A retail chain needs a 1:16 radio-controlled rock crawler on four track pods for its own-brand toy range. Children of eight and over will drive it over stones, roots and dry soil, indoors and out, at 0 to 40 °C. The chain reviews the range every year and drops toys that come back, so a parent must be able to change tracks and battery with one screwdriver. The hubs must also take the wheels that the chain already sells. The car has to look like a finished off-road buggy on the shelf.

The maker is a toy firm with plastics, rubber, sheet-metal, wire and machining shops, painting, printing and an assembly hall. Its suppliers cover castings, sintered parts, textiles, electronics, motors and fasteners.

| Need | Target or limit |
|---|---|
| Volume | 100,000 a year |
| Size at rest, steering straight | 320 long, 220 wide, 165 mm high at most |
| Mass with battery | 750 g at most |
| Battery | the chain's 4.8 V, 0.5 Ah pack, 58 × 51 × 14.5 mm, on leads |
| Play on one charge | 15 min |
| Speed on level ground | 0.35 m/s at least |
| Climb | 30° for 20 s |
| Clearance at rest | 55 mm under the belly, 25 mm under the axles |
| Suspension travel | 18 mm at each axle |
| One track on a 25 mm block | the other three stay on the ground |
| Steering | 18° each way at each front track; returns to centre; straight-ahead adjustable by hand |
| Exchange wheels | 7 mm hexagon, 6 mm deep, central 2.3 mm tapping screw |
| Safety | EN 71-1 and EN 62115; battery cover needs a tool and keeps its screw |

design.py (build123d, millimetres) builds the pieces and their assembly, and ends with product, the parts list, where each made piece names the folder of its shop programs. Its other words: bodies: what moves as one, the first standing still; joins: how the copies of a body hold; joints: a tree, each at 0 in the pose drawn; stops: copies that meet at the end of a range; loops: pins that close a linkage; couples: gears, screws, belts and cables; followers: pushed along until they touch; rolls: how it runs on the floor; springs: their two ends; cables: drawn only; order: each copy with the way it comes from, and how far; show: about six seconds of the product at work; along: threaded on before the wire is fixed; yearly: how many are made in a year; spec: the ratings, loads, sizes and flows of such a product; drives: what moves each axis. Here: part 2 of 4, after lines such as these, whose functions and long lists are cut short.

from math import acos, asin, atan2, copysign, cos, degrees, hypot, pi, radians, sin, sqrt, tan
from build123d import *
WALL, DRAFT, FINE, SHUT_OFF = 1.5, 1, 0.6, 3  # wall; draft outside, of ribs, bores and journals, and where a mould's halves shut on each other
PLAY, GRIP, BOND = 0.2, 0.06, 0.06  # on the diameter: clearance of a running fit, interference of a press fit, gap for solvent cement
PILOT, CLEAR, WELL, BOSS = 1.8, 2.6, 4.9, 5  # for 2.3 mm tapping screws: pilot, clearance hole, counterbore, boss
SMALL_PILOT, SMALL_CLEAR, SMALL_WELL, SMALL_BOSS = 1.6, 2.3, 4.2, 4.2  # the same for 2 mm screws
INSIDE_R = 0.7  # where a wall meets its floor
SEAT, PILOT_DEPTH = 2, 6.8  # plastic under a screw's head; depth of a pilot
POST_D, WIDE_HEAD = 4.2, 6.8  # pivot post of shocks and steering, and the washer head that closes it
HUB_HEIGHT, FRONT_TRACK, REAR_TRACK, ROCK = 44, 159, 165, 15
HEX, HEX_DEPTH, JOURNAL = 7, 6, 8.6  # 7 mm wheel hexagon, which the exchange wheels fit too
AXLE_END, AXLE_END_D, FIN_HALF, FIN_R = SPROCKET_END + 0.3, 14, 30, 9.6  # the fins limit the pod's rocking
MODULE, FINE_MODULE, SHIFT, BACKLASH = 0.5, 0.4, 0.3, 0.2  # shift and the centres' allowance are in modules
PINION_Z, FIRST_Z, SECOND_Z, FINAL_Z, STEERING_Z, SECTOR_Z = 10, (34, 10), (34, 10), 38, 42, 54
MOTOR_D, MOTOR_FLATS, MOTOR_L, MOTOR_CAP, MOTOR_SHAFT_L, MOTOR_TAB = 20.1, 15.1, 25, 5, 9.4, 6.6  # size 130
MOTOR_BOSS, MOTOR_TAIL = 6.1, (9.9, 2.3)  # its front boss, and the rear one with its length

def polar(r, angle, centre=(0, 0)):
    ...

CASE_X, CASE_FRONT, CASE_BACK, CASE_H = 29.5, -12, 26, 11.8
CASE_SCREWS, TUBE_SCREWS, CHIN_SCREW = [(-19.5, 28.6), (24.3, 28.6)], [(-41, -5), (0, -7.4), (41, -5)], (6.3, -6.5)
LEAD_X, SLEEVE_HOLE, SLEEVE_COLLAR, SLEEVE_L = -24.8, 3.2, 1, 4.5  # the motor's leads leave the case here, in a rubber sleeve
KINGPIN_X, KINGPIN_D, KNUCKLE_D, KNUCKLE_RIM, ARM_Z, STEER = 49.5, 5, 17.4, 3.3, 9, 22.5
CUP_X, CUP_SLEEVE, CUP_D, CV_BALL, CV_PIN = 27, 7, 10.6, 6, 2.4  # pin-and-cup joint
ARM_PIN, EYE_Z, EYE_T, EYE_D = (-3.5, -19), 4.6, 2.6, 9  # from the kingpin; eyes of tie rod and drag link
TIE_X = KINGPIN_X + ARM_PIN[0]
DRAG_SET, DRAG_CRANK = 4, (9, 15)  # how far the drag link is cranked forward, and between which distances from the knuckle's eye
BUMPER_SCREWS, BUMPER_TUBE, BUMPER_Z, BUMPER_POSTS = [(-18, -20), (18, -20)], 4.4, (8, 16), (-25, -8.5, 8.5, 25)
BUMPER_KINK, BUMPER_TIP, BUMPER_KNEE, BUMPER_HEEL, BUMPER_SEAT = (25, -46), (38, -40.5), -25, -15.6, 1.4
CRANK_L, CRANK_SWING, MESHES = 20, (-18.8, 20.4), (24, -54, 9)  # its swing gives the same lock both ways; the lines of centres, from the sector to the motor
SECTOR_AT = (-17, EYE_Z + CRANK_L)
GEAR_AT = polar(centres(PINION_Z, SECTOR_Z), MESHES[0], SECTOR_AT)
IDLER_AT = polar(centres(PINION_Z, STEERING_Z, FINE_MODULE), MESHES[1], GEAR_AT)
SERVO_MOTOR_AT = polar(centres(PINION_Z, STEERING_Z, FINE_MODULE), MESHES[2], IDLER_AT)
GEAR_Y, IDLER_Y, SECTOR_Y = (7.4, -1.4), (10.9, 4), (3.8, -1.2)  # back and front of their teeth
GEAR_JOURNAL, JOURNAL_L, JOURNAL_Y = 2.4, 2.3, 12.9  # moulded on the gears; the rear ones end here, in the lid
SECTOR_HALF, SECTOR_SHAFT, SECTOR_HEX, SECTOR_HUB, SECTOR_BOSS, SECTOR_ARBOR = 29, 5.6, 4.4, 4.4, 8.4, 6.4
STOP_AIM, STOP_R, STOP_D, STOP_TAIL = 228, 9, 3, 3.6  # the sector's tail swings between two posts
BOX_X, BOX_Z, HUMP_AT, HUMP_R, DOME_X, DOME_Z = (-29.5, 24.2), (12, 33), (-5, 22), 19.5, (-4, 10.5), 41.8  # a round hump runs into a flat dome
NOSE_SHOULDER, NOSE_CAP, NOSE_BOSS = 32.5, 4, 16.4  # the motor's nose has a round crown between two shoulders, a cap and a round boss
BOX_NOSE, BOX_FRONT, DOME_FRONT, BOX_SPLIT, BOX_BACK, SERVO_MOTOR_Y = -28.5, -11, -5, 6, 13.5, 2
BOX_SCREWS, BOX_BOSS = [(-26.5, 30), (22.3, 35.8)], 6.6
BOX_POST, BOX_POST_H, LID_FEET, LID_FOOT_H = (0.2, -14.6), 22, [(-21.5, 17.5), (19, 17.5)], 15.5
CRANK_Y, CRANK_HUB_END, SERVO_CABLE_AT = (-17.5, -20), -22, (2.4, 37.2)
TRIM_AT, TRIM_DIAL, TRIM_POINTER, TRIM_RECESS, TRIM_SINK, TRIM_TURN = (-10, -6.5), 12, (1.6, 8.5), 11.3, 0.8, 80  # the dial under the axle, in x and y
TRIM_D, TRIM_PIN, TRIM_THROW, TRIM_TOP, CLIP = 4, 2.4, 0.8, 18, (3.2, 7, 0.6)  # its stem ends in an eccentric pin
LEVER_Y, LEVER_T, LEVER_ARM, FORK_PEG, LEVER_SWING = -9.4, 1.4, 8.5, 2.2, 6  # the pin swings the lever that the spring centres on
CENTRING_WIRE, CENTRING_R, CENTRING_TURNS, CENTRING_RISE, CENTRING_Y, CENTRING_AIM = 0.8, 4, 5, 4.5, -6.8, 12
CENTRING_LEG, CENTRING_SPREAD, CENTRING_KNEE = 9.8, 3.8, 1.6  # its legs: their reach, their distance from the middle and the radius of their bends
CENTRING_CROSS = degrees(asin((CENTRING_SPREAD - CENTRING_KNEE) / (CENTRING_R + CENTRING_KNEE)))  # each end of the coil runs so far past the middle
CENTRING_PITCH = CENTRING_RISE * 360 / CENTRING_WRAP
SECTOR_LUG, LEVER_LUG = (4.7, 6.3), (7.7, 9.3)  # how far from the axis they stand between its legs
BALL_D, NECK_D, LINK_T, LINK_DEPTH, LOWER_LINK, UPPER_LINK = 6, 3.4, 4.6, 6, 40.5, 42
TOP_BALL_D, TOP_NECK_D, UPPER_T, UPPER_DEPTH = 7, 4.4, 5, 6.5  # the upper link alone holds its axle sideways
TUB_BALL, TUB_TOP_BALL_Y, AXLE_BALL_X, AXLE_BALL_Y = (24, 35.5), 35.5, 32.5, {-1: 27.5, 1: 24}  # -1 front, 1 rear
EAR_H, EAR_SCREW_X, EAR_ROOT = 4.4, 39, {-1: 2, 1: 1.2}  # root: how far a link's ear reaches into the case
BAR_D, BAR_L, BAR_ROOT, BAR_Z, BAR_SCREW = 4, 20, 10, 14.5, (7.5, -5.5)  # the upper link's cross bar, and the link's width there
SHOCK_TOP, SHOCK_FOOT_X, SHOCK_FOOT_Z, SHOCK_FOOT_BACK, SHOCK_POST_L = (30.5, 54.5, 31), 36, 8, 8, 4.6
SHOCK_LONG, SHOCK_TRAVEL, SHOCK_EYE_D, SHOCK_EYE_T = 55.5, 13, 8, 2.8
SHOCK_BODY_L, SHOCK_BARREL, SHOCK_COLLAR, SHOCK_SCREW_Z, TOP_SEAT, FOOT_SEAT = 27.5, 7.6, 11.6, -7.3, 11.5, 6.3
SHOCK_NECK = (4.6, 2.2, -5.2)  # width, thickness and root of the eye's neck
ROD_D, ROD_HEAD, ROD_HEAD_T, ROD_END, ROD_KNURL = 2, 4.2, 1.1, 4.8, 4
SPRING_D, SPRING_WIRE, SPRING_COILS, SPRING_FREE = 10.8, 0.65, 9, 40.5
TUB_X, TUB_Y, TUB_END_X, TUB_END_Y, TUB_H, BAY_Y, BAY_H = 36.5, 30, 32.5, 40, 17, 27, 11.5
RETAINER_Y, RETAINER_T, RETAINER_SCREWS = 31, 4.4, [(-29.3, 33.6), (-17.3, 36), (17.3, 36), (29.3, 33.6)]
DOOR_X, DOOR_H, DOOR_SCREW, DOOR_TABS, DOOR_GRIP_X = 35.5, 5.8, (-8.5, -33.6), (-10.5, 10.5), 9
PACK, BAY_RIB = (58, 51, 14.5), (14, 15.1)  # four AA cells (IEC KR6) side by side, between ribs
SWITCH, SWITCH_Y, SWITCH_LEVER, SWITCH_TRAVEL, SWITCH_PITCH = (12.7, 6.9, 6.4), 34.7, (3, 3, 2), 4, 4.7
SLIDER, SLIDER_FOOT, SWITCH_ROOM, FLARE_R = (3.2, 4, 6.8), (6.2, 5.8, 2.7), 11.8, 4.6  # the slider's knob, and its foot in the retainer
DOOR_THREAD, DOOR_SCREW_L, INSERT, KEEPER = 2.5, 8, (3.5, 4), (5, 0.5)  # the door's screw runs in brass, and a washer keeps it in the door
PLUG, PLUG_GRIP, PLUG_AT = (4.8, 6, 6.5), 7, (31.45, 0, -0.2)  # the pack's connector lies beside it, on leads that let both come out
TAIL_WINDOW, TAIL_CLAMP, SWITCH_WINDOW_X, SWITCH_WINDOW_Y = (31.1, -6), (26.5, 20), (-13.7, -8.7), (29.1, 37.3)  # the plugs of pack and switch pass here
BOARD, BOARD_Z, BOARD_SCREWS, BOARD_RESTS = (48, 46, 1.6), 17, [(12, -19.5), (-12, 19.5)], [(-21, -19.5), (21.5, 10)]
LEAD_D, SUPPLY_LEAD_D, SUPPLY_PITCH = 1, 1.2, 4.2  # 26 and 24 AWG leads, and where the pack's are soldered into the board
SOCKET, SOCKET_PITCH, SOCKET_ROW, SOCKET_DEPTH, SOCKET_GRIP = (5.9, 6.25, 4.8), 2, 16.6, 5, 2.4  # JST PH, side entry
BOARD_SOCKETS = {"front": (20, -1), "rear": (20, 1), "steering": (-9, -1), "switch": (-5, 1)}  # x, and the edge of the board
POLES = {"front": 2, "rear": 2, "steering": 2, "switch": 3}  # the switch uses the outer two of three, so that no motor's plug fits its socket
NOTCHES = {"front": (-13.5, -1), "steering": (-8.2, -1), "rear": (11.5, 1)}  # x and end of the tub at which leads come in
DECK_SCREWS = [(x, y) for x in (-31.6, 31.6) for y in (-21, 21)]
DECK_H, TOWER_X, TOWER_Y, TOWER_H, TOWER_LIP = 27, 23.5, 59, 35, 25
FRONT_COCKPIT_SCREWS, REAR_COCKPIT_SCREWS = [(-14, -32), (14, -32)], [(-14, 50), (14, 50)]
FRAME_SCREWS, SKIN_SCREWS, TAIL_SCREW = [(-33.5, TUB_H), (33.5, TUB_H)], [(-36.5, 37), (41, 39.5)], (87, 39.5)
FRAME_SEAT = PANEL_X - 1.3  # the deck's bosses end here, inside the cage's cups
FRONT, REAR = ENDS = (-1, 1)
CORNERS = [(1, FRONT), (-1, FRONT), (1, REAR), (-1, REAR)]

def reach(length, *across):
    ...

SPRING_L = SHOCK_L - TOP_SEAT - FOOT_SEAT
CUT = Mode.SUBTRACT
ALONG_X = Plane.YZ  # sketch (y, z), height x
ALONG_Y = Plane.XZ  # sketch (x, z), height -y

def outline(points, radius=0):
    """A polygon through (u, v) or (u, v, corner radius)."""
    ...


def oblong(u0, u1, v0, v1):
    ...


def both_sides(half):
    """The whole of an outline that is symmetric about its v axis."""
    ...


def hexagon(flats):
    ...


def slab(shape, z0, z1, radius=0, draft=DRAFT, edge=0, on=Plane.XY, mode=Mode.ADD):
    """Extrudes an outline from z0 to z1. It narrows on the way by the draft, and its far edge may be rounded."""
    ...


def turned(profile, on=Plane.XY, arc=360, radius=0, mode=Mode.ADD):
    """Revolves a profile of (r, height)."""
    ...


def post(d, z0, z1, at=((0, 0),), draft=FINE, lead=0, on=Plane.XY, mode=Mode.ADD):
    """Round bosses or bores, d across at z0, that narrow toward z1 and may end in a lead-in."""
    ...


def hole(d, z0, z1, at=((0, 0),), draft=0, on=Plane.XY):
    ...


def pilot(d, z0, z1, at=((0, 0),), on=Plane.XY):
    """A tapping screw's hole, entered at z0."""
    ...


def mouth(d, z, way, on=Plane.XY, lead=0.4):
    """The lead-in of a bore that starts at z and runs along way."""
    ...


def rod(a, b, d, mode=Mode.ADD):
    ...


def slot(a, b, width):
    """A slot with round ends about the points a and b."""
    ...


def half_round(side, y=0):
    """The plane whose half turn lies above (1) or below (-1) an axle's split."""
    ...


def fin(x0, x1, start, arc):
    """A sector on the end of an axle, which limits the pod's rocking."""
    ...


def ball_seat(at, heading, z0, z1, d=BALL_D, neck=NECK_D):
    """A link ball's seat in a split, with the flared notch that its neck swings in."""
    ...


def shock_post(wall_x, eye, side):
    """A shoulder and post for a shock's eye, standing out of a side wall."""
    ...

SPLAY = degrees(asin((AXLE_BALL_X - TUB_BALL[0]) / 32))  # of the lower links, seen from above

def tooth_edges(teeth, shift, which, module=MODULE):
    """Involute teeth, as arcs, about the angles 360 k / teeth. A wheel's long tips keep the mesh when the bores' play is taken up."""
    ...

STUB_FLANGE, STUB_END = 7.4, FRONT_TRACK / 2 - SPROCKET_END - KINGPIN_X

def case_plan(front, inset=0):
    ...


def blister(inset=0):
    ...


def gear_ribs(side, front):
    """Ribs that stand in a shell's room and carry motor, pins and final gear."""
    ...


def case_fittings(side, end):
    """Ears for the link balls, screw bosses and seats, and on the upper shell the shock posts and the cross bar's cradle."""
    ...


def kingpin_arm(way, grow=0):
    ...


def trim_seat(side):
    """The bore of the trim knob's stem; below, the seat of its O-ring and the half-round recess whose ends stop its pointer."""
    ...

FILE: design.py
def front_shell(side):
    kingpins, lock = [(-KINGPIN_X, 0), (KINGPIN_X, 0)], radians(STEER + 1)
    with BuildPart() as shell:
        slab(case_plan(CASE_FRONT), 0, side * CASE_H, edge=2)
        for way in (-1, 1):
            slab(kingpin_arm(way), side * ARM_Z, side * (CASE_H - 0.1))
            slab(oblong(way * (CASE_X - 1), way * (CASE_X + 1), -8.8, 9.6), 0, side * ARM_Z, draft=-FINE)  # bearing pad
            for edge in (-1, 1):  # webs stiffen the arm, and stop a knocked knuckle just past full lock
                ends = [(KINGPIN_X - (KNUCKLE_RIM + y * sin(lock)) / cos(lock), y) for y in (5.2, 6.6)]
                slab([(way * x, edge * y) for x, y in [(CASE_X, 5.2), *ends, (CASE_X, 6.6)]], side * ARM_Z, 0, draft=FINE)
            for pocket in ([(31.5, 0.7), (44, 0.7), (44, 4.8), (31.5, 8.5)], [(31.5, -0.7), (44, -0.7), (44, -5.3), (35.6, -8.5), (31.5, -8.5)]):
                slab([(way * x, y) for x, y in pocket], side * CASE_H, side * (ARM_Z + WALL), radius=0.5, draft=3, mode=CUT)
        post(8, side * (CASE_H - 0.5), side * (CASE_H + 0.6), kingpins, draft=3, lead=0.3)
        if side > 0:
            post(6.2, 0, BOX_POST_H, [BOX_POST], draft=DRAFT)
            post(SMALL_BOSS + 0.6, CASE_H - 0.5, LID_FOOT_H, LID_FEET, draft=DRAFT)
            for k in range(5):  # ribs under the steering motor
                slab([(CASE_FRONT + 1, 0), (CASE_FRONT - 1.3, 0), (CASE_FRONT - 1, 7), (CASE_FRONT + 1, 10)], 5 + 3.2 * k, 6.2 + 3.2 * k, draft=0, on=ALONG_X)
        else:
            blister()
            turned([(0, 5.6), (13.3, 5.9, 0.8), (13.3, 26.2, 0.8), (0, 26.5)], half_round(-1, 1.6), 180)
            slab(oblong(-23, 23, BUMPER_KNEE + 1.6, CASE_FRONT + 1), WALL + 0.3 - CASE_H, -CASE_H, radius=3)  # shelf for the bumper
            slab(oblong(-22.4, 22.4, CASE_FRONT - 0.2, CASE_FRONT + 1), 0, -CASE_H + 1, draft=-FINE)
            post(BOSS, 1 - CASE_H, -7.2, BUMPER_SCREWS)
            for y in (-8.8, 0, 9.4):  # ribs run from the arms onto the case
                for way, start in ((-1, 22), (1, 26)):
                    slab([(way * start, y - 0.3), (way * 31.4, y - 0.65), (way * 31.4, y + 0.65), (way * start, y + 0.3)], 2 - CASE_H, -CASE_H - 0.5, draft=2)
        with BuildPart(mode=CUT):
            slab(case_plan(CASE_FRONT + WALL, WALL), 0, side * (CASE_H - WALL), edge=0.6)
            if side < 0:
                blister(WALL)
            gear_ribs(side, CASE_FRONT)
            slab(slot(CHIN_SCREW, (CHIN_SCREW[0], CASE_FRONT), WELL + 2 if side > 0 else BOSS), 0, side * CASE_H, draft=-FINE, mode=CUT)
            slab(slot(TRIM_AT, (TRIM_AT[0], CASE_FRONT), CLIP[1]), 0 if side < 0 else CASE_H - 3, side * CASE_H, draft=-FINE, mode=CUT)  # bears the trim knob's stem
            if side < 0:
                with Locations(TRIM_AT):
                    slab(oblong(-TRIM_RECESS - 1, TRIM_RECESS + 1, -6, TRIM_DIAL / 2 + 1), WALL + TRIM_SINK - CASE_H, -CASE_H, radius=1, draft=-3, mode=CUT)
        hole(KINGPIN_D + PLAY + 0.1, side * (ARM_Z - 0.1), side * (CASE_H + 1), kingpins, draft=-FINE)
        with Locations(*kingpins):
            mouth(KINGPIN_D + PLAY + 0.1, side * ARM_Z, side, lead=0.3)
        with Locations(TRIM_AT):
            trim_seat(side)
        for way in (-1, 1):
            hole(CUP_SLEEVE + PLAY + 0.1, way * (CASE_X + 2), way * (CUP_X - 0.2), on=ALONG_X)
        if side > 0:
            hole(CLEAR, 0, SEAT, [CHIN_SCREW])  # under the steering box
            hole(WELL, SEAT, CASE_H + 1, [CHIN_SCREW], draft=-FINE)
            hole(3.2, 0, BOX_POST_H - PILOT_DEPTH - 1.2, [BOX_POST], draft=FINE)
            pilot(SMALL_PILOT, BOX_POST_H, BOX_POST_H - PILOT_DEPTH, [BOX_POST])
            pilot(SMALL_PILOT, LID_FOOT_H, CASE_H - WALL - 0.3, LID_FEET)
        else:
            pilot(PILOT, 0, -PILOT_DEPTH - 3, [CHIN_SCREW])
            hole(PILOT, -CASE_H, -7, BUMPER_SCREWS)
            for x in (-19.2, -12.8):  # motor vents
                slab(slot((x, 11), (x, 20), 2.4), -CASE_H - 0.1, WALL + 0.3 - CASE_H, mode=CUT)
            for way in (-1, 1):
                slab(oblong(way * 32.6, way * 36, -6, -3.4), -ARM_Z - WALL, -ARM_Z - 0.8, radius=0.4, draft=3, mode=CUT)
        case_fittings(side, FRONT)
    return shell.part


def make_front_upper_shell():
    return front_shell(1)


def make_front_lower_shell():
    return front_shell(-1)


def make_link_cap():
    x, y = BAR_SCREW
    with BuildPart() as cap:
        slab(oblong(-BAR_L / 2 - 1.6, BAR_L / 2 + 1.6, y - 2.6, 0), 0, SEAT, radius=1)
        turned([(0, -BAR_L / 2 - 1.4), (1, -BAR_L / 2 - 1.4), (BAR_D / 2 + WALL, -BAR_L / 2 - 1.2), (BAR_D / 2 + WALL, BAR_L / 2 + 1.2), (1, BAR_L / 2 + 1.4), (0, BAR_L / 2 + 1.4)], half_round(1), 180)
        hole(BAR_D + PLAY, -BAR_L / 2 - 0.1, BAR_L / 2 + 0.1, on=ALONG_X)
        slab(oblong(-BAR_ROOT / 2 - 0.3, BAR_ROOT / 2 + 0.3, -3.9, 5), 0, 4, draft=-DRAFT, mode=CUT)
        hole(SMALL_CLEAR, 0, SEAT, [(-x, y), (x, y)])
    return cap.part


# ---- Steering
def make_knuckle():
    """Symmetric above and below, so that one moulding serves both sides."""
    r, end, top = KNUCKLE_D / 2, FRONT_TRACK / 2 - AXLE_END - KINGPIN_X, EYE_Z + EYE_T / 2 + 0.3
    with BuildPart() as knuckle:
        turned([(0, -KNUCKLE_RIM - 0.2), (r, -KNUCKLE_RIM), (r, 8), (AXLE_END_D / 2, 10.5), (AXLE_END_D / 2, end - 0.15), (0, end)], ALONG_X)
        for way in (-1, 1):
            slab([(-1.5, -7), (8, -6), (8, -9.5), (ARM_PIN[0] + 2.2, ARM_PIN[1] - 1.8), (ARM_PIN[0] - 2.2, ARM_PIN[1] + 1)], 0, way * 1.7)
            fin(end - 3.5, end - 0.2, 90 + 90 * way - FIN_HALF, 2 * FIN_HALF)
            post(7.4, 0, way * (EYE_Z - EYE_T / 2 - 0.3), [ARM_PIN], draft=2)
            post(POST_D, 0, way * top, [ARM_PIN])
            post(6.2, way * (r - 1), way * (ARM_Z - 0.15), draft=2)
            post(KINGPIN_D, way * r, way * (CASE_H + 0.6), lead=0.3)
            with PolarLocations(0, 4):  # the kingpin's section is a cross
                slab(oblong(0.85, KINGPIN_D, 0.85, KINGPIN_D), way * (CASE_H + 0.6), way * (ARM_Z + 0.1), draft=DRAFT, mode=CUT)
        turned([(0, -4), (r - 1.3, -4), (r - 1.5, 3), (5.8, STUB_FLANGE + 0.15), ((JOURNAL + PLAY) / 2 + 0.08, STUB_FLANGE + 0.15), ((JOURNAL + PLAY) / 2, end + 1), (0, end + 1)], ALONG_X, mode=CUT)
        for way in (-1, 1):
            pilot(PILOT, way * top, 0, [ARM_PIN])
    return knuckle.part


def make_tie_rod():
    eyes = [(-TIE_X, 0), (TIE_X, 0)]
    with BuildPart() as tie:
        slab(oblong(-TIE_X, TIE_X, -2.2, 2.2), -EYE_T / 2, EYE_T / 2, draft=2)
        post(EYE_D, -EYE_T / 2, EYE_T / 2, eyes, draft=2)
        slab(slot((7 - TIE_X, 0), (TIE_X - 7, 0), 1.6), EYE_T / 2, EYE_T / 2 - 1, draft=3, mode=CUT)
        hole(POST_D + PLAY, -EYE_T / 2, EYE_T / 2, eyes)
    return tie.part


DRAG_L, DRAG_Y = TIE_X + SECTOR_AT[0], ARM_PIN[1] - DRAG_SET


def make_drag_link():
    """Cranked between a flat eye for the knuckle and an upright one for the crank; both are loose enough to lean."""
    (knee, heel), y, t = DRAG_CRANK, -DRAG_SET, EYE_T / 2 - 0.1
    plan = [(0, -4, 0), (knee - 0.6, -0.6, 1.5), (heel - 0.6, y - t, 3), (DRAG_L - 3, y - t, 0), (DRAG_L - 3, y + t, 0), (heel + 2, y + t, 3), (heel - 1, 0, 2), (knee + 2, 3.8, 2.5), (0, 4, 0)]
    with BuildPart() as link:
        for way in (-1, 1):
            post(EYE_D, 0, way * EYE_T / 2, draft=2)
            slab(plan, 0, way * EYE_T / 2, draft=2)
        turned([(0, -EYE_T / 2 - 0.06), (4.2, -EYE_T / 2 + 0.04), (4.2, EYE_T / 2 - 0.04), (0, EYE_T / 2 + 0.06)], Plane((DRAG_L, y, 0), x_dir=(1, 0, 0), z_dir=(0, 1, 0)))
        hole(POST_D + 0.4, -EYE_T, EYE_T)
        hole(POST_D + 0.4, DRAG_SET - EYE_T, DRAG_SET + EYE_T, [(DRAG_L, 0)], on=ALONG_Y)
    return link.part


def make_steering_crank():
    """z runs forward from the axle."""
    near, far, pin, eye = -CRANK_Y[0], -CRANK_Y[1], [(0, -CRANK_L)], EYE_T / 2 + 0.3
    with BuildPart() as crank:
        slab(both_sides([(3, -CRANK_L), (3.8, 0)]), near, far, draft=2)
        post(7, near, -DRAG_Y - eye, pin, draft=2)
        post(SECTOR_BOSS, near, -BOX_FRONT + 0.3, draft=DRAFT)
        post(SECTOR_BOSS, near, -CRANK_HUB_END, draft=DRAFT, lead=0.4)
        post(POST_D, -DRAG_Y - eye, -DRAG_Y + eye, pin)
        hole(PILOT, near, -DRAG_Y + eye, pin)
        slab(hexagon(SECTOR_HEX + 0.1), -BOX_FRONT, near + 0.5, draft=FINE, mode=CUT)
        hole(CLEAR, near, -CRANK_HUB_END)
        hole(WELL, -CRANK_HUB_END, near + 0.5 + WALL, draft=DRAFT)
    return crank.part


def spring_lug(radii, z0, z1, less=0):
    """Stands between the centring spring's legs, which press on its narrow sides."""
    half = CENTRING_SPREAD - CENTRING_WIRE / 2 + 0.06 - less
    slab(outline(oblong(radii[0] + less, radii[1] - less, -half, half), 0.4).rotate(Axis.Z, CENTRING_AIM), z0, z1, draft=0 if less else 0.5)


def make_sector():
    """z runs forward."""
    each, back, face, wall = round(SECTOR_HALF * SECTOR_Z / 360 - 0.5), -SECTOR_Y[0], -SECTOR_Y[1], -BOX_FRONT - WALL
    edges = tooth_edges(SECTOR_Z, -SHIFT, range(-each, each + 1))
    root = (edges[0] @ 0).length
    corners = [edges[-1] @ 1, polar(root, SECTOR_HALF), (0, 0), polar(root, -SECTOR_HALF), edges[0] @ 0]
    with BuildPart() as sector:
        slab(Face(Wire([*edges, *[Edge.make_line(a, b) for a, b in zip(corners, corners[1:])]])).rotate(Axis.Z, MESHES[0]), back, face, draft=0)
        slab(outline(oblong(0, STOP_R + 1.3, -STOP_TAIL / 2, STOP_TAIL / 2), 0.6).rotate(Axis.Z, STOP_AIM), back, face, draft=0.5)
        spring_lug((1, SECTOR_LUG[1]), back, face, -0.3)
        post(SECTOR_BOSS, back, -CENTRING_Y - CENTRING_RISE - CENTRING_WIRE / 2 - 0.1, draft=0.5)
        spring_lug(SECTOR_LUG, face, -LEVER_Y - LEVER_T - 0.25)
        slab(outline([(7.2, -2.2), (10.8, -3.7), (11.4, 0), (10.8, 3.7), (7.2, 2.2)], 0.6).rotate(Axis.Z, MESHES[0]), back, face - WALL, mode=CUT)  # coring
        post(SECTOR_HUB, back, WALL - BOX_BACK - 0.3, lead=0.3)
        post(SECTOR_ARBOR + 0.1, face, wall - 0.2, draft=0.5)
        post(SECTOR_SHAFT, wall - 0.2, -BOX_FRONT + 0.3, draft=0.5, lead=0.2)
        slab(hexagon(SECTOR_HEX), -BOX_FRONT + 0.3, -CRANK_Y[0] + 0.5, draft=FINE)
        pilot(PILOT, -CRANK_Y[0] + 0.5, -CRANK_Y[0] - PILOT_DEPTH)
        hole(2.4, -BOX_BACK, -CRANK_Y[0] - PILOT_DEPTH, draft=0.5)  # coring
    return sector.part


def make_trim_lever():
    """It turns on the sector's arbor, and its fork straddles the trim knob's pin; z runs forward."""
    front, back, fork = -LEVER_Y, -LEVER_Y - LEVER_T, TRIM_AT[0] - SECTOR_AT[0]
    pegs = [(fork + way * (TRIM_PIN + FORK_PEG + 0.04) / 2, -LEVER_ARM) for way in (-1, 1)]
    corners = [polar(10.2, CENTRING_AIM + way * 21.5) for way in (-1, 1)]
    low = -LEVER_ARM - FORK_PEG / 2 - 0.15
    with BuildPart() as lever:
        slab([(-1, -3), (pegs[0][0] - 1.6, low), (pegs[1][0] + 1.3, low), *corners, (1, 4)], front, back, radius=0.8)
        post(SECTOR_ARBOR + 3, front, CENTRING_WIRE / 2 + 0.15 - CENTRING_Y, draft=DRAFT)
        spring_lug(LEVER_LUG, back, 0.3 - SECTOR_Y[1])
        post(FORK_PEG, back, -TRIM_AT[1] - TRIM_THROW - 1.2, pegs, draft=0.5, lead=0.2)
        hole(SECTOR_ARBOR + PLAY, front, -CENTRING_Y)
    return lever.part


def make_centring_spring():
    """A left-hand coil whose ends cross and bend out into two legs; these straddle the lugs of sector and trim lever, whose plates shut it in."""
    knee = polar(CENTRING_R + CENTRING_KNEE, CENTRING_CROSS - 90)[1]
    with BuildPart() as spring:
        with BuildLine():
            coil = add(Helix(CENTRING_PITCH, CENTRING_RISE, CENTRING_R, lefthand=True, mode=Mode.PRIVATE).rotate(Axis.Z, CENTRING_CROSS - 90)).edge()
        with BuildSketch(Plane(coil @ 0, z_dir=coil % 0)):
            Circle(CENTRING_WIRE / 2)
        sweep(path=coil, is_frenet=True)
        for side, z in ((1, 0), (-1, CENTRING_RISE)):
            tip = (side * CENTRING_SPREAD, -CENTRING_LEG, z)
            with BuildLine() as leg:
                straight = Line(tip, (side * CENTRING_SPREAD, knee, z))
                JernArc(straight @ 1, straight % 1, CENTRING_KNEE, side * (90 + CENTRING_CROSS + 2))
            with BuildSketch(Plane(tip, z_dir=(0, 1, 0))):
                Circle(CENTRING_WIRE / 2 - 0.01)
            sweep(path=leg.line)
    return spring.part


def make_trim_knob():
    """A dial with a grip bar and a pointer under the axle, and a stem that reaches into the steering box."""
    seat, r, groove, (width, length) = TRIM_SINK - CASE_H - 0.1, TRIM_D / 2, CLIP[0] / 2, TRIM_POINTER
    with BuildPart() as knob:
        turned([(0, seat - WALL), (TRIM_DIAL / 2 - 0.3, seat - WALL), (TRIM_DIAL / 2, seat - WALL + 0.3), (TRIM_DIAL / 2, seat), (r, seat), (r, 0), (groove, 0), (groove, CLIP[2] + 0.1), (r, CLIP[2] + 0.1),
                (r, BOX_Z[0] + WALL - 0.3), (r - 0.3, BOX_Z[0] + WALL), (0, BOX_Z[0] + WALL)])
        slab(both_sides([(1.2, -5.6), (3.2, -4), (3.2, 4.4), (1.2, 5.4)]), seat - WALL, seat - WALL - 1.8, draft=10)
        slab(oblong(-width / 2, width / 2, -length, -4.5), seat, seat - WALL - 0.8, radius=0.5, draft=0)
        post(TRIM_PIN - 0.02, BOX_Z[0], TRIM_TOP, [(0, TRIM_THROW)], draft=0, lead=0.4)
    return knob.part


BOSS_WEB = oblong(19.4, 23.6, BOX_Z[1] - 2.6, BOX_SCREWS[1][1])  # joins the upper screw boss to the box


def box_main(inset=0):
    return outline(oblong(BOX_X[0] + inset, BOX_X[1] - inset, BOX_Z[0] + inset, BOX_Z[1] - inset), 3.4 - inset)


def box_hump(inset=0):
    with BuildSketch(mode=Mode.PRIVATE) as hump:
        with Locations(HUMP_AT):
            Circle(HUMP_R - inset)
        add(outline(oblong(BOX_X[0], DOME_X[0] + 4, BOX_Z[1] - 5, DOME_Z + 1)), mode=Mode.INTERSECT)
        fillet(hump.vertices(), 1.2)
    return hump.face()


def box_block(inset=0):
    # its hollow runs on into the hump and clears the steering gear's teeth
    left, right, top = DOME_X[0] - inset, DOME_X[1] - inset, DOME_Z - inset
    return outline([(left, 28, 0), (right, 28, 0), (right, top, 2.4 - inset), (left, top, 1)])


def box_nose(inset=0, shoulders=False):
    """The section round the motor: flat at the sides and below, round above."""
    (x, z), r, w = SERVO_MOTOR_AT, MOTOR_D / 2 + 0.35 + WALL - inset, MOTOR_FLATS / 2 + 0.3 + WALL - inset
    top = NOSE_SHOULDER if shoulders else z + reach(r, w)
    foot = reach(r, top - z)
    with BuildSketch(mode=Mode.PRIVATE) as nose:
        with BuildLine():
            ThreePointArc((x - foot, top), (x, z + r), (x + foot, top))
            Polyline(*[(x - foot, top)] * shoulders, (x - w, top), (x - w, z - r), (x + w, z - r), (x + w, top), *[(x + foot, top)] * shoulders)
        make_face()
        fillet(nose.vertices().group_by(Axis.Y)[0], 2.6 - inset)
    return nose.face()


def lid_plan(inset=0):
    with BuildSketch(mode=Mode.PRIVATE) as plan:
        for part in (box_main, box_hump, box_block, box_nose):
            add(part(inset))
    return plan.face()

def screw_tab(x, y0, y1, y, z, width):
    """A round-ended tab with a slot that opens along the pull, so that it needs no slide."""
    with BuildPart(mode=Mode.PRIVATE) as tab:
        slab(oblong(x - width / 2, x + width / 2, z, z + WALL + 0.1), -y0, -y1, draft=0.5, on=ALONG_Y)
        slab([(x + u, v, r) for u, v, r in both_sides([(width / 2 - 0.1, y0, 0), (width / 2 - 0.3, y1, 1.6)])], z - 1, z + 3, draft=0, mode=Mode.INTERSECT)
    add(tab.part)
    slab(slot((x, y), (x, 2 * y1 - y), SMALL_CLEAR), z - 0.1, z + 2, draft=0, mode=CUT)


def make_steering_box():
    split, front, (x, z) = -BOX_SPLIT, -BOX_FRONT, SERVO_MOTOR_AT
    stops = [polar(STOP_R, STOP_AIM - swing - copysign(degrees(asin((STOP_TAIL + STOP_D) / 2 / STOP_R)), swing), SECTOR_AT) for swing in CRANK_SWING[::-1]]
    gears = [(GEAR_AT, 0.2 - GEAR_Y[1]), (IDLER_AT, 0.2 - IDLER_Y[1])]
    with BuildPart() as box:
        slab(box_main(), split, front, edge=1.8, on=ALONG_Y)
        slab(box_hump(), split, -DOME_FRONT - 0.1, edge=0.8, on=ALONG_Y)
        slab(box_block(), split, -DOME_FRONT, edge=0.8, on=ALONG_Y)
        slab(box_nose(shoulders=True), split, -BOX_NOSE - NOSE_CAP, draft=0.5, edge=0.3, on=ALONG_Y)
        slab(box_nose(0.5), -BOX_NOSE - NOSE_CAP, -BOX_NOSE, edge=0.8, on=ALONG_Y)
        post(NOSE_BOSS, -BOX_NOSE - 0.5, -BOX_NOSE + 1.4, [SERVO_MOTOR_AT], draft=5, lead=0.5, on=ALONG_Y)
        post(4, -BOX_NOSE, -BOX_NOSE + 2.4, [SERVO_MOTOR_AT], draft=5, lead=0.4, on=ALONG_Y)
        post(BOX_BOSS, split, front + 0.4, BOX_SCREWS, on=ALONG_Y)
        slab(BOSS_WEB, split, front - 2, on=ALONG_Y)
        screw_tab(BOX_POST[0], BOX_FRONT + 0.5, BOX_POST[1] - 3, BOX_POST[1], BOX_POST_H, 7)
        with BuildPart(mode=CUT):
            slab(box_main(WALL), split, front - WALL, edge=INSIDE_R, on=ALONG_Y)
            for part in (box_hump, box_block):
                slab(part(WALL), split, -DOME_FRONT - WALL, edge=INSIDE_R - 0.1, on=ALONG_Y)
            slab(box_nose(0.4), -SERVO_MOTOR_Y + 0.5, front, draft=-FINE, on=ALONG_Y, mode=CUT)  # the motor's sleeve
            for at, top in gears:
                post(GEAR_JOURNAL + 2.4, top, front, [at], draft=-FINE, on=ALONG_Y, mode=CUT)
            post(BOX_BOSS - 0.5, split, front, BOX_SCREWS, draft=-FINE, on=ALONG_Y, mode=CUT)
            post(STOP_D - 0.08, -SECTOR_Y[0], front, stops, draft=-0.5, on=ALONG_Y, mode=CUT)
            for stop, wall in ((stops[0], (BOX_X[0], stops[0][1] + 1)), (stops[1], (stops[1][0], BOX_Z[0]))):  # ribs tie the stops to the walls
                slab(slot(stop, wall, WALL), -SECTOR_Y[0], front, draft=-0.5, on=ALONG_Y, mode=CUT)
        with BuildPart(mode=CUT):
            slab(box_nose(WALL), split, -BOX_NOSE - WALL, draft=0.5, edge=INSIDE_R, on=ALONG_Y)
            post(NOSE_BOSS - 2 * WALL - 0.4, -BOX_NOSE - WALL, -BOX_NOSE - 0.1, [SERVO_MOTOR_AT], draft=5, on=ALONG_Y)
            for way in (-1, 1):  # ribs behind the motor; its leads return in the corner under it
                slab(oblong(x + way * (MOTOR_TAIL[0] / 2 + 0.5), x + way * 9, z - 0.7, z + 0.7), MOTOR_L - SERVO_MOTOR_Y + 0.1, -BOX_NOSE, draft=-FINE, on=ALONG_Y, mode=CUT)
        for at, top in gears:
            hole(GEAR_JOURNAL + 0.12, top, top + JOURNAL_L + 0.2, [at], draft=0.5, on=ALONG_Y)
        hole(SECTOR_SHAFT + 0.15, 0, front, [SECTOR_AT], on=ALONG_Y)
        hole(TRIM_D + 0.6, BOX_Z[0] - 1, BOX_Z[0] + WALL + 1, [TRIM_AT])
        post(4, split, split - 1, BOX_SCREWS, draft=3, lead=0.3, on=ALONG_Y)
        hole(SMALL_CLEAR, split - 1, split + WALL, BOX_SCREWS, on=ALONG_Y)
        hole(SMALL_WELL - 0.1, split + WALL, front + 1, BOX_SCREWS, draft=-FINE, on=ALONG_Y)
    return box.part


def make_steering_lid():
    split, back, floor = -BOX_SPLIT, -BOX_BACK, WALL - BOX_BACK
    with BuildPart() as lid:
        slab(lid_plan(), split, back, edge=0.8, on=ALONG_Y)
        post(BOX_BOSS, split, back - 0.4, BOX_SCREWS, on=ALONG_Y)
        slab(BOSS_WEB, split, back + 1, on=ALONG_Y)
        for fx, fy in LID_FEET:
            screw_tab(fx, BOX_BACK - 0.5, fy + 2.8, fy, LID_FOOT_H, 6.4)
        with BuildPart(mode=CUT):
            slab(lid_plan(WALL), split, floor, edge=INSIDE_R - 0.1, on=ALONG_Y)
            post(BOX_BOSS - 0.6, split, back, BOX_SCREWS, draft=-FINE, on=ALONG_Y, mode=CUT)
        with BuildPart():  # a collar, open toward the idler, centres the motor's boss and holds the motor in
            post(MOTOR_BOSS + 2.8, floor, -SERVO_MOTOR_Y - 0.1, [SERVO_MOTOR_AT], draft=0.5, on=ALONG_Y)
            hole(MOTOR_BOSS + 0.12, -SERVO_MOTOR_Y, floor, [SERVO_MOTOR_AT], draft=0.5, on=ALONG_Y)
            with Locations(ALONG_Y.from_local_coords(SERVO_MOTOR_AT)):
                mouth(MOTOR_BOSS + 0.12, -SERVO_MOTOR_Y - 0.1, -1, ALONG_Y, 0.3)
            slab([SERVO_MOTOR_AT, *[polar(12, MESHES[2] + 180 + way * 62, SERVO_MOTOR_AT) for way in (-1, 1)]], floor, -SERVO_MOTOR_Y, draft=-0.5, on=ALONG_Y, mode=CUT)
        for end in (-IDLER_Y[0] - 0.2, back - 0.8):  # bearings of the gears
            post(GEAR_JOURNAL + 2.4, floor, end, [GEAR_AT, IDLER_AT], on=ALONG_Y)
        post(SECTOR_HUB + 2.6, floor, floor + 1.5, [SECTOR_AT], on=ALONG_Y)
        hole(GEAR_JOURNAL + 0.08, split, -JOURNAL_Y - 0.2, [GEAR_AT, IDLER_AT], on=ALONG_Y)
        hole(SECTOR_HUB + PLAY - 0.1, split, back + 1, [SECTOR_AT], on=ALONG_Y)
        pilot(SMALL_PILOT, split, back + 0.6, BOX_SCREWS, on=ALONG_Y)
        hole(4.1, split, split - 1.1, BOX_SCREWS, draft=3, on=ALONG_Y)
        hole(SLEEVE_HOLE, floor, back, [SERVO_CABLE_AT], on=ALONG_Y)
        slit = slot(SERVO_CABLE_AT, (DOME_X[1] + 1, DOME_Z - 3), LEAD_D + PLAY)  # the leads have their plug already, and reach the hole this way
        slab(slit, split, back, draft=-0.5, on=ALONG_Y, mode=CUT)
    return lid.part


SKID = Plane((0, BUMPER_KNEE, -CASE_H - 1), x_dir=(1, 0, 0), z_dir=(0, -(BUMPER_Z[0] + CASE_H + 1), BUMPER_KINK[1] - BUMPER_KNEE))
SKID_L = hypot(BUMPER_Z[0] + CASE_H + 1, BUMPER_KINK[1] - BUMPER_KNEE)


def make_bumper():
    line = sorted(both_sides([BUMPER_KINK, BUMPER_TIP]))
    foot, knee = -CASE_H, BUMPER_KNEE
    with BuildPart() as bumper:
        for z in BUMPER_Z:
            with BuildLine(Plane.XY.offset(z)) as path:
                FilletPolyline(*line, radius=6)
            with BuildSketch(Plane(path.wire() @ 0, z_dir=path.wire() % 0)):
                Circle(BUMPER_TUBE / 2)
            sweep(path=path.wire())
            for x, y in (line[0], line[-1]):
                turned([(0, 0), (BUMPER_TUBE / 2, 0), (BUMPER_TUBE / 2 - 0.8, 1.7, 1), (0, 1.7)], Plane((x, y, z), z_dir=(x - copysign(BUMPER_KINK[0], x), y - BUMPER_KINK[1], 0)))
        for x in BUMPER_POSTS:
            y = BUMPER_KINK[1] + 0.15 * (abs(x) == BUMPER_KINK[0])
            rod((x, y, BUMPER_Z[0]), (x, y, BUMPER_Z[1]), 2.8)
        with BuildPart():  # skid plate: its edges lie along the pull
            slab(both_sides([(24, -0.6), (24, SKID_L)]), -1.1, 1.1, draft=0, on=SKID)
            slab(both_sides([(23, foot - SEAT), (23, foot + 3), (12, BUMPER_Z[0] + 1)]), -knee - 3, 5 - BUMPER_KINK[1], draft=0, on=ALONG_Y, mode=Mode.INTERSECT)
            for way in (-1, 1):
                slab([(way * 4.5, foot + 5), (way * 16.5, foot + 5), (way * 10, BUMPER_Z[0] - 5), (way * 4, BUMPER_Z[0] - 5)], -knee - 3, 5 - BUMPER_KINK[1], radius=1, draft=0, on=ALONG_Y, mode=CUT)
        slab(oblong(-23, 23, foot - SEAT, foot), -knee + 0.3, -BUMPER_HEEL, draft=0.5, on=ALONG_Y)
        hole(CLEAR, foot - 3, foot + 1, BUMPER_SCREWS)
        hole(WIDE_HEAD + 0.4, foot - 3, foot - BUMPER_SEAT, BUMPER_SCREWS)
    return bumper.part


# ---- Links and shocks: z runs along them, x across
def link_body(length, start, far_end, thick=LINK_T, depth=LINK_DEPTH, window=1.8, root=1.2):
    """Two flanges with windows between them. far_end: (half width, z) of its outline there."""
    plan = [*far_end, (thick / 2, -11), (root, -6.5)]
    width = 2 * max(x for x, _ in plan) + 0.2
    middle = (-9.5 - length + start + 3) / 2
    for way in (-1, 1):
        slab(both_sides([(1.2, -length + start), (depth / 2, -length + start + 3), (depth / 2, -9.5), (root, -6.5)]), 0, way * width / 2, draft=2, on=ALONG_X)
    for way in (-1, 1):
        for a, b in ((-11.5, middle + 2), (middle - 2, -length + start + 4.5)):
            slab(slot((0, a), (0, b), window), 0, way * width / 2, draft=-DRAFT, on=ALONG_X, mode=CUT)
    slab(both_sides(plan), -depth, depth, draft=0, on=ALONG_Y, mode=Mode.INTERSECT)


def link_ball(z, way, d=BALL_D, neck=NECK_D):
    with Locations((0, 0, z)):
        Sphere(d / 2)
    rod((0, 0, z), (0, 0, z + way * 10), neck)
    for side in (-1, 1):  # coring
        hole(2, side * d / 2, side * 0.8, [(0, z)], draft=3, on=ALONG_X)


def make_lower_link():
    with BuildPart() as link:
        link_body(LOWER_LINK, 6.5, [(1.2, 6.5 - LOWER_LINK), (LINK_T / 2, 11 - LOWER_LINK)])
        link_ball(0, -1)
        link_ball(-LOWER_LINK, 1)
    return link.part


def make_upper_link():
    flare = [(BAR_ROOT / 2, -UPPER_LINK), (BAR_ROOT / 2, 3 - UPPER_LINK), (UPPER_T / 2, 20 - UPPER_LINK)]  # it widens above the gearbox
    with BuildPart() as link:
        link_body(UPPER_LINK, 1, flare, UPPER_T, UPPER_DEPTH, 1.4, TOP_NECK_D / 2 + 0.1)
        link_ball(0, -1, TOP_BALL_D, TOP_NECK_D)
        for way in (-1, 1):
            post(BAR_D + 0.1, 0, way * BAR_L / 2, [(0, -UPPER_LINK)], draft=0.5, lead=0.3, on=ALONG_X)
    return link.part


def shock_eye():
    """The hole flares both ways, so that the eye leans on its post."""
    r, t, waist = SHOCK_EYE_D / 2, SHOCK_EYE_T / 2, (POST_D + PLAY) / 2
    turned([(waist, 0), (waist + 0.6, t), (r - 0.5, t - 0.3), (r, 0), (r - 0.5, 0.3 - t), (waist + 0.6, -t)], ALONG_X)


def shock_half(side):
    """Half of the ribbed cap, spring collar and barrel, with the bore for the rod's head."""
    half, collar, barrel = Plane((0, 0, 0), x_dir=(0, -side, 0), z_dir=(0, 0, 1)), SHOCK_COLLAR / 2, SHOCK_BARREL / 2
    bore, floor = (ROD_HEAD + 0.4) / 2, WALL - SHOCK_BODY_L
    ceiling = floor + SHOCK_TRAVEL + ROD_HEAD_T
    turned([(0, -4.15), (1.2, -4.15), (4.6, -4.3), (4.6, 1.3 - TOP_SEAT), (collar, 1.1 - TOP_SEAT), (collar, -TOP_SEAT), (barrel, -TOP_SEAT - 0.03), (barrel, 0.4 - SHOCK_BODY_L), (barrel - 0.4, -SHOCK_BODY_L),
            ((ROD_D + PLAY) / 2, -SHOCK_BODY_L), ((ROD_D + PLAY) / 2, floor), (bore, floor), (bore, ceiling), (0, ceiling)], half, 180)
    for angle in (-52, 52):
        x, y = polar(4.3, angle)
        rod((side * x, y, -4.6), (side * x, y, 0.8 - TOP_SEAT), 1.6)


def make_shock_body():
    with BuildPart() as body:
        shock_half(-1)
        shock_eye()
        for way in (-1, 1):
            slab(oblong(-SHOCK_NECK[0] / 2, SHOCK_NECK[0] / 2, SHOCK_NECK[2], -3.1), 0, way * SHOCK_NECK[1] / 2, draft=2, on=ALONG_X)
        hole(SMALL_PILOT, 0, -6, [(0, SHOCK_SCREW_Z)], on=ALONG_X)
        hole(1.5, 0, -1.5, [(-3.1, SHOCK_SCREW_Z), (3.1, SHOCK_SCREW_Z)], draft=2, on=ALONG_X)
    return body.part


def make_shock_cover():
    with BuildPart() as cover:
        shock_half(1)
        slab(oblong(-SHOCK_NECK[0] / 2 - 0.15, SHOCK_NECK[0] / 2 + 0.15, SHOCK_NECK[2] - 0.15, 0), 0, SHOCK_NECK[1] / 2 + 0.1, draft=2, on=ALONG_X, mode=CUT)
        post(1.4, 0, -1.3, [(-3.1, SHOCK_SCREW_Z), (3.1, SHOCK_SCREW_Z)], draft=2, lead=0.2, on=ALONG_X)
        hole(SMALL_CLEAR, 0, SEAT, [(0, SHOCK_SCREW_Z)], on=ALONG_X)
        hole(SMALL_WELL - 0.1, SEAT, 6, [(0, SHOCK_SCREW_Z)], draft=-FINE, on=ALONG_X)
    return cover.part


def make_shock_foot():
    spigot = SPRING_D / 2 - SPRING_WIRE - 0.15  # centres the spring
    with BuildPart() as foot:
        shock_eye()
        slab(oblong(-2.2, 2.2, 3.1, 4.9), -SHOCK_EYE_T / 2 + 0.3, SHOCK_EYE_T / 2 - 0.3, draft=0, on=ALONG_X)
        turned([(0, 4.2), (2.6, 4.4), (SHOCK_COLLAR / 2, FOOT_SEAT - 1.1), (SHOCK_COLLAR / 2, FOOT_SEAT), (spigot, FOOT_SEAT + 0.02), (spigot, FOOT_SEAT + 1.2), (spigot - 0.4, FOOT_SEAT + 1.6),
                (SHOCK_BARREL / 2 - 1, FOOT_SEAT + 1.7), (SHOCK_BARREL / 2 - 1.2, FOOT_SEAT + 3), (0, FOOT_SEAT + 3.1)])
        hole(ROD_D - GRIP, FOOT_SEAT + 3.2, ROD_END)
        mouth(ROD_D, FOOT_SEAT + 3.1, -1, lead=0.3)
    return foot.part


def rod_profile():
    """The head ends the shock's travel both ways, and the tip is knurled into the foot."""
    r, head, neck = ROD_D / 2, ROD_HEAD / 2, SHOCK_LONG - ROD_END - (SHOCK_BODY_L - WALL)
    return [(0, 0), (r - 0.25, 0), (r, 0.4), (r, neck), (head, neck), (head, neck + ROD_HEAD_T - 0.3), (head - 0.3, neck + ROD_HEAD_T), (0, neck + ROD_HEAD_T)]


def make_shock_rod():
    with BuildPart() as part:
        turned(rod_profile())
    return part.part


def make_shock_spring():
    with BuildPart() as spring:
        turned(oblong(SPRING_D / 2 - SPRING_WIRE, SPRING_D / 2, 0, SPRING_L))
    return spring.part


# ---- Chassis
def tub_plan(inset=0):
    quarter = [(TUB_END_X - inset, TUB_END_Y - inset, 3 - inset), (TUB_END_X - inset, TUB_Y - inset, 0.5), (TUB_X - inset, TUB_Y - inset, 2.6 - inset)]
    return both_sides([(x, -y, r) for x, y, r in quarter] + quarter[::-1])


def bay_plan():
    """The battery bay, with eight ribs that place the pack."""
    wall, x, y, (near, far) = TUB_X - WALL - 0.2, PACK[0] / 2 + 0.5, PACK[1] / 2 + 0.4, BAY_RIB
    quarter = [(near, BAY_Y, 0.85), (near, y, 0.15), (far, y, 0.15), (far, BAY_Y, 0.85), (wall, BAY_Y, 1), (wall, far, 1), (x, far, 0.3), (x, near, 0.3), (wall, near, 1)]
    return both_sides([(u, -v, r) for u, v, r in quarter] + quarter[::-1])


def lower_ball_seats(end, z0, z1):
    for way in (-1, 1):
        ball_seat((way * TUB_BALL[0], end * TUB_BALL[1], 0), end * (90 - way * SPLAY), z0, z1)


def tail_clamp(tip, root):
    """A rib of tub or deck; between them they pinch the battery's leads, so that no pull reaches the board."""
    slab(oblong(TAIL_CLAMP[0] - 0.6, TAIL_CLAMP[0] + 0.6, TAIL_WINDOW[1] - 4, TAIL_WINDOW[1] + 4), tip, root, draft=-FINE)


def make_tub():
    ceiling, (length, width, height), block = BAY_H + WALL, SWITCH, TOP_BALL_D / 2 + WALL
    bosses, keeper = [(x, end * y) for end in ENDS for x, y in RETAINER_SCREWS], KEEPER[1] + 0.2
    with BuildPart() as tub:
        slab(tub_plan(), 0, TUB_H)
        with BuildPart(mode=CUT):  # room for the board, and a well at each end
            slab(tub_plan(WALL + 0.3), TUB_H, ceiling, edge=INSIDE_R)
            for end in ENDS:
                slab(oblong(WALL + 0.6 - TUB_END_X, TUB_END_X - WALL - 0.6, end * (BAY_Y + 1.3), end * (TUB_END_Y - WALL - 0.4)), ceiling + 1, WALL, radius=1, draft=FINE, edge=INSIDE_R)
            post(BOSS + 0.4, PILOT_DEPTH + 1, 0, bosses, draft=-FINE, mode=CUT)
            post(2 * INSERT[0] + 0.6, PILOT_DEPTH + 1, 0, [DOOR_SCREW], draft=-FINE, mode=CUT)
            post(9, EAR_H, 0, [(way * TUB_BALL[0], end * TUB_BALL[1]) for way, end in CORNERS], draft=-2, mode=CUT)
            slab(oblong(-length / 2 - 1.3, length / 2 + 1.3, SWITCH_Y - width / 2 - 1.2, TUB_END_Y), TUB_H, 0, radius=0.8, draft=-SHUT_OFF, mode=CUT)
            slab(oblong(-block, block, -TUB_END_Y, block - TUB_TOP_BALL_Y), TUB_H, 0, radius=0.8, draft=-FINE, mode=CUT)
            post(SMALL_BOSS + 0.4, BOARD_Z, BAY_H, BOARD_SCREWS, draft=-FINE, mode=CUT)
            post(2.4, BOARD_Z, BAY_H, BOARD_RESTS, draft=-FINE, mode=CUT)
        tail_clamp(TAIL_CLAMP[1], ceiling)
        slab(bay_plan(), 0, BAY_H, draft=FINE, edge=INSIDE_R, mode=CUT)
        slab(oblong(-length / 2 - 0.15, length / 2 + 0.15, SWITCH_Y - width / 2 - 0.15, SWITCH_Y + width / 2 + 0.15), 0, height + 0.1, draft=FINE, mode=CUT)
        slab(oblong(-length / 2 + 0.1, length / 2 - 0.1, SWITCH_Y - 3.3, SWITCH_Y + 0.6), height, SWITCH_ROOM, draft=FINE, mode=CUT)  # room for its pins
        slab(oblong(*SWITCH_WINDOW_X, *SWITCH_WINDOW_Y), 0, WALL + 0.1, draft=FINE, mode=CUT)
        slab(oblong(SWITCH_WINDOW_X[1] - 0.5, 0, SWITCH_Y - 2.4, SWITCH_Y + 0.6), 0, SWITCH_ROOM, draft=FINE, mode=CUT)  # its leads follow the plug through this slit
        slab(oblong(WALL - block, block - WALL, -TUB_TOP_BALL_Y - 0.2, block - WALL - TUB_TOP_BALL_Y), 0, TUB_H - 8.5, radius=0.8, draft=FINE, mode=CUT)
        for way, end in CORNERS:  # flares round the lower links' sockets
            turned([(0, -0.9), (3.2, -0.9), (FLARE_R, 0), (0, 0)], Plane((way * (TUB_BALL[0] + 1), end * TUB_END_Y, 0), x_dir=(-end, 0, 0), z_dir=(0, end, 0)), 180, mode=CUT)
        for end in ENDS:
            lower_ball_seats(end, -0.1, 1.9)
            with Locations((0, end * TUB_TOP_BALL_Y, TUB_H)):
                Sphere((TOP_BALL_D + PLAY) / 2, rotation=(0, 90, 0), mode=CUT)
            notch = [(TUB_TOP_BALL_Y - 1.2, -0.1), (TUB_TOP_BALL_Y - 1.2, 2.3), *([(TUB_END_Y - 1.4, 14.6), (TUB_END_Y + 1, 14.6)] if end == FRONT else [(TUB_END_Y - 2.5, 6.7), (TUB_END_Y - 1.4, 9.8), (TUB_END_Y + 1, 12.9)]), (TUB_END_Y + 1, -0.1)]
            with BuildPart(mode=CUT):  # the upper link swings down in this notch
                slab([(end * y, TUB_H - z) for y, z in notch], -block, block, draft=0, on=ALONG_X)
                slab(both_sides([(TOP_NECK_D / 2 + 0.45, 0), (TOP_NECK_D / 2 + 0.45, end * (TUB_TOP_BALL_Y + 2.4)), (3.6, end * (TUB_END_Y + 1))]), TUB_H + 1, 0, draft=FINE, mode=Mode.INTERSECT)
        for x, end in NOTCHES.values():
            notch = [(SLEEVE_HOLE / 2 - 0.05, TUB_H - SLEEVE_HOLE, 1.5), (SLEEVE_HOLE / 2 + 0.1, TUB_H + 1)]
            with Locations((x, 0, 0)):
                slab(both_sides(notch), -end * (TUB_END_Y - 3), -end * (TUB_END_Y + 1), draft=0, on=ALONG_Y, mode=CUT)
        pilot(PILOT, 0, PILOT_DEPTH, bosses)
        hole(KEEPER[0] + 0.4, 0, keeper, [DOOR_SCREW], draft=3)
        hole(INSERT[0], 0, keeper + INSERT[1], [DOOR_SCREW])
        hole(DOOR_THREAD + 0.4, 0, PILOT_DEPTH, [DOOR_SCREW], draft=FINE)
        pilot(SMALL_PILOT, BOARD_Z, BAY_H, BOARD_SCREWS)
        hole(CLEAR, BAY_H, ceiling, DECK_SCREWS)
        with Locations(TAIL_WINDOW):
            slab(oblong(-PLUG[0] / 2 - 0.3, PLUG[0] / 2 + 0.3, -PLUG[1] / 2 - 0.3, PLUG[1] / 2 + 0.3), BAY_H, ceiling, mode=CUT)
    return tub.part


def retainer(end):
    """Closes the seats of two lower links."""
    screws = [(x, end * y) for x, y in RETAINER_SCREWS]
    slab([(-TUB_END_X - 0.4, end * (RETAINER_Y - 0.6), 1), (TUB_END_X + 0.4, end * (RETAINER_Y - 0.6), 1), (TUB_END_X + 0.4, end * TUB_END_Y, 3), (-TUB_END_X - 0.4, end * TUB_END_Y, 3)], 0, -RETAINER_T, draft=2, edge=0.5)
    lower_ball_seats(end, -RETAINER_T - 0.1, 0)
    hole(CLEAR, 0, -SEAT, screws)
    hole(WELL - 0.2, -SEAT, -RETAINER_T, screws, draft=-DRAFT)
    with Locations(*[(way * (TUB_BALL[0] - 0.6), end * (TUB_BALL[1] - 1), -RETAINER_T) for way in (-1, 1)]):  # ring marks under the balls
        turned([(1.5, 0), (1.65, 0.3), (2.25, 0.3), (2.4, 0)], mode=CUT)


def make_front_retainer():
    x, y = DOOR_SCREW
    with BuildPart() as part:
        retainer(FRONT)
        slab(slot((x, y), (x, y + 6), 7.2), 0, -RETAINER_T, draft=-DRAFT, mode=CUT)
        slab(oblong(DOOR_GRIP_X - 4.4, DOOR_GRIP_X + 4.4, -RETAINER_Y - 4, -TUB_Y + 1), 0, -RETAINER_T, radius=0.6, draft=-DRAFT, mode=CUT)
        slab(oblong(-3.4, 3.2, -TUB_END_Y + WALL, -RETAINER_Y - 1), 0, WALL - RETAINER_T, radius=0.8, mode=CUT)
    return part.part


def make_rear_retainer():
    with BuildPart() as part:
        retainer(REAR)
        for (x, y, _), depth in ((SLIDER, RETAINER_T), (SLIDER_FOOT, SLIDER_FOOT[2] + 0.2)):
            run = (x + SWITCH_TRAVEL) / 2 + 0.5  # the switch's own stops end the travel
            slab(oblong(-run, run, SWITCH_Y - y / 2 - 0.2, SWITCH_Y + y / 2 + 0.2), 0, -depth, draft=FINE, mode=CUT)
        for x in DOOR_TABS:
            slab(oblong(x - 2.7, x + 2.7, TUB_Y - 1, TUB_Y + 3.4), 0, -1.6, mode=CUT)
    return part.part


def make_switch_slider():
    lx, ly, lz = SWITCH_LEVER
    with BuildPart() as slider:
        for (x, y, z), edge in ((SLIDER_FOOT, 0), (SLIDER, 0.4)):
            slab(oblong(-x / 2, x / 2, -y / 2, y / 2), -0.15, -z, radius=0.6, draft=FINE, edge=edge)
        slab(oblong(-lx / 2 - 0.05, lx / 2 + 0.05, -ly / 2 - 0.05, ly / 2 + 0.05), 0, -lz - 0.1, draft=FINE, mode=CUT)
    return slider.part


def make_battery_door():
    x, y = DOOR_SCREW
    with BuildPart() as door:
        slab(oblong(-DOOR_X, DOOR_X, -TUB_Y, TUB_Y), 0, -RETAINER_T, radius=2, draft=2)
        slab(oblong(-DOOR_X + 1.4, DOOR_X - 1.4, -TUB_Y + 1.2, TUB_Y - 1.2), -RETAINER_T, -DOOR_H, radius=4, draft=50)
        with Locations(*[(way * (DOOR_X - 0.3), 5 * k) for way in (-1, 1) for k in range(-4, 5)]):
            slab(oblong(-0.9, 0.9, -0.6, 0.6), 0, -RETAINER_T + 0.6, draft=2)
        slab(slot((x, y), (x, y + 2), 6.6), 0, -SEAT, draft=2)
        slab(oblong(DOOR_GRIP_X - 4, DOOR_GRIP_X + 4, -TUB_Y - 2, -TUB_Y + 1), 0, -RETAINER_T + 0.4, radius=0.6, draft=2)
        for tab in DOOR_TABS:
            slab(oblong(tab - 2.4, tab + 2.4, TUB_Y - 1, TUB_Y + 2.6), 0, -1.3, radius=0.6, draft=2)
        slab(oblong(-DOOR_X + WALL, DOOR_X - WALL, -TUB_Y + WALL, TUB_Y - WALL), 0, -3.2, radius=1, draft=2, mode=CUT)
        slab(oblong(-PACK[0] / 2 - 1.2, PACK[0] / 2 + 1.2, -PACK[1] / 2 - 1, PACK[1] / 2 + 1), -3.1, -3.9, radius=1, draft=30, mode=CUT)
        for gx, y0, y1 in ((-17, -22, 22), (17, -22, 22), (0, -22, -2), (0, 2, 22)):
            slab(oblong(gx - 3.8, gx + 3.8, y0, y1), -DOOR_H, -DOOR_H + 0.7, radius=1.6, draft=40, mode=CUT)
        hole(DOOR_THREAD + 0.4, 0, -SEAT, [DOOR_SCREW])
    return door.part


def make_deck():
    wall_y, ceiling, block = TUB_END_Y - 0.3, BAY_H + WALL, TOP_BALL_D / 2 + 1.2
    with BuildPart() as deck:
        slab(tub_plan(0.3), TUB_H, DECK_H)
        with BuildPart(mode=CUT):
            slab(tub_plan(WALL + 0.3), TUB_H, DECK_H - WALL, edge=INSIDE_R - 0.1)
            for end in ENDS:
                slab(oblong(-block, block, end * (TUB_TOP_BALL_Y - block), end * TUB_END_Y), TUB_H, DECK_H, radius=0.8, draft=-FINE, mode=CUT)
        for end in ENDS:
            with BuildPart():  # shock tower, open below
                slab(oblong(-TOWER_X, TOWER_X, end * (wall_y - WALL), end * TOWER_Y), TUB_H, TOWER_H, radius=2, edge=1.2)
                slab(oblong(WALL - TOWER_X, TOWER_X - WALL, end * (wall_y + 0.1), end * (TOWER_Y - WALL)), TUB_H, TOWER_H - WALL, radius=1, draft=FINE, edge=INSIDE_R, mode=CUT)
                if end == REAR:
                    slab(oblong(-8, 8, TOWER_Y - 1, TOWER_Y + 0.8), TOWER_LIP, TOWER_H - 0.9, radius=0.5)
                slab([(end * (wall_y + 1), TUB_H), (end * (wall_y + 9), TOWER_LIP), (end * 70, TOWER_LIP), (end * 70, TUB_H)], -TUB_X, TUB_X, draft=0, on=ALONG_X, mode=CUT)
            for way in (-1, 1):
                shock_post(TOWER_X - 0.2, (SHOCK_TOP[0], end * SHOCK_TOP[1], SHOCK_TOP[2]), way)
            ball_seat((0, end * TUB_TOP_BALL_Y, TUB_H), end * 90, -0.1, TOP_NECK_D / 2, TOP_BALL_D, TOP_NECK_D + 0.4)
            slab(oblong(1.3 - block, block - 1.3, end * (TUB_TOP_BALL_Y + 1.3 - block), end * (wall_y - WALL - 0.1)), DECK_H, TUB_H + TOP_BALL_D / 2 + 1.4, radius=0.8, mode=CUT)
        for way in (-1, 1):  # bosses for the cage, each on a shelf and two gussets that stand on the wall
            root, tip = way * (TUB_END_X - 1.2), way * (FRAME_SEAT - 2.2)
            post(4.6, way * (TUB_END_X - 0.1), way * FRAME_SEAT, FRAME_SCREWS, draft=0, lead=0.3, on=ALONG_X)
            for y, z in FRAME_SCREWS:
                slab(oblong(root, tip, copysign(TUB_Y - 1.2, y), y + copysign(3, y)), z, z + WALL)
                for rib in (y - 1.7, y + 1.7):
                    with BuildPart():
                        slab(oblong(root, tip, rib - 0.8, rib + 0.8), z, DECK_H, draft=FINE)
                        slab([(root, z), (tip, z), (tip, z + 2.6), (way * (TUB_END_X - 0.8), DECK_H - 0.6), (root, DECK_H - 0.6)], -TUB_END_Y, TUB_END_Y, draft=0, on=ALONG_Y, mode=Mode.INTERSECT)
            pilot(SMALL_PILOT, way * FRAME_SEAT, way * (TUB_END_X + 1.5), FRAME_SCREWS, on=ALONG_X)
        for x, y in DECK_SCREWS:
            slab(oblong(x, copysign(TUB_X - 1, x), y - 2, y + 2), DECK_H - WALL, TUB_H + 0.2)
        post(BOSS, DECK_H - WALL, ceiling, DECK_SCREWS)
        tail_clamp(TAIL_CLAMP[1] + SUPPLY_LEAD_D - 0.2, DECK_H - WALL)
        post(WELL + 2.4, TOWER_H - WALL, TOWER_H - 4.5, REAR_COCKPIT_SCREWS, draft=2)
        with Locations(*REAR_COCKPIT_SCREWS), PolarLocations(0, 4, 45):
            slab([(3, TOWER_H - 1), (6.4, TOWER_H - 1), (3, TOWER_H - 4.4)], -0.5, 0.5, draft=0, on=ALONG_Y)
        hole(WELL, TOWER_H - SEAT, TOWER_H - 4.5, REAR_COCKPIT_SCREWS, draft=-DRAFT)
        pilot(PILOT, ceiling, DECK_H - WALL, DECK_SCREWS)
        hole(CLEAR, DECK_H - WALL, DECK_H, FRONT_COCKPIT_SCREWS)
        hole(CLEAR, TOWER_H - SEAT, TOWER_H, REAR_COCKPIT_SCREWS)
    return deck.part


def socket_pins(poles):
    return [(k - (poles - 1) / 2) * SOCKET_PITCH for k in range(poles)]


def make_receiver_board():
    length, width, thickness = BOARD
    with BuildPart() as board:
        slab(oblong(-length / 2, length / 2, -width / 2, width / 2), 0, thickness, draft=0)
        hole(2.2, 0, thickness, BOARD_SCREWS)
        hole(0.75, 0, thickness, [(x + pin, end * SOCKET_ROW) for name, (x, end) in BOARD_SOCKETS.items() for pin in socket_pins(POLES[name])])
    return board.part
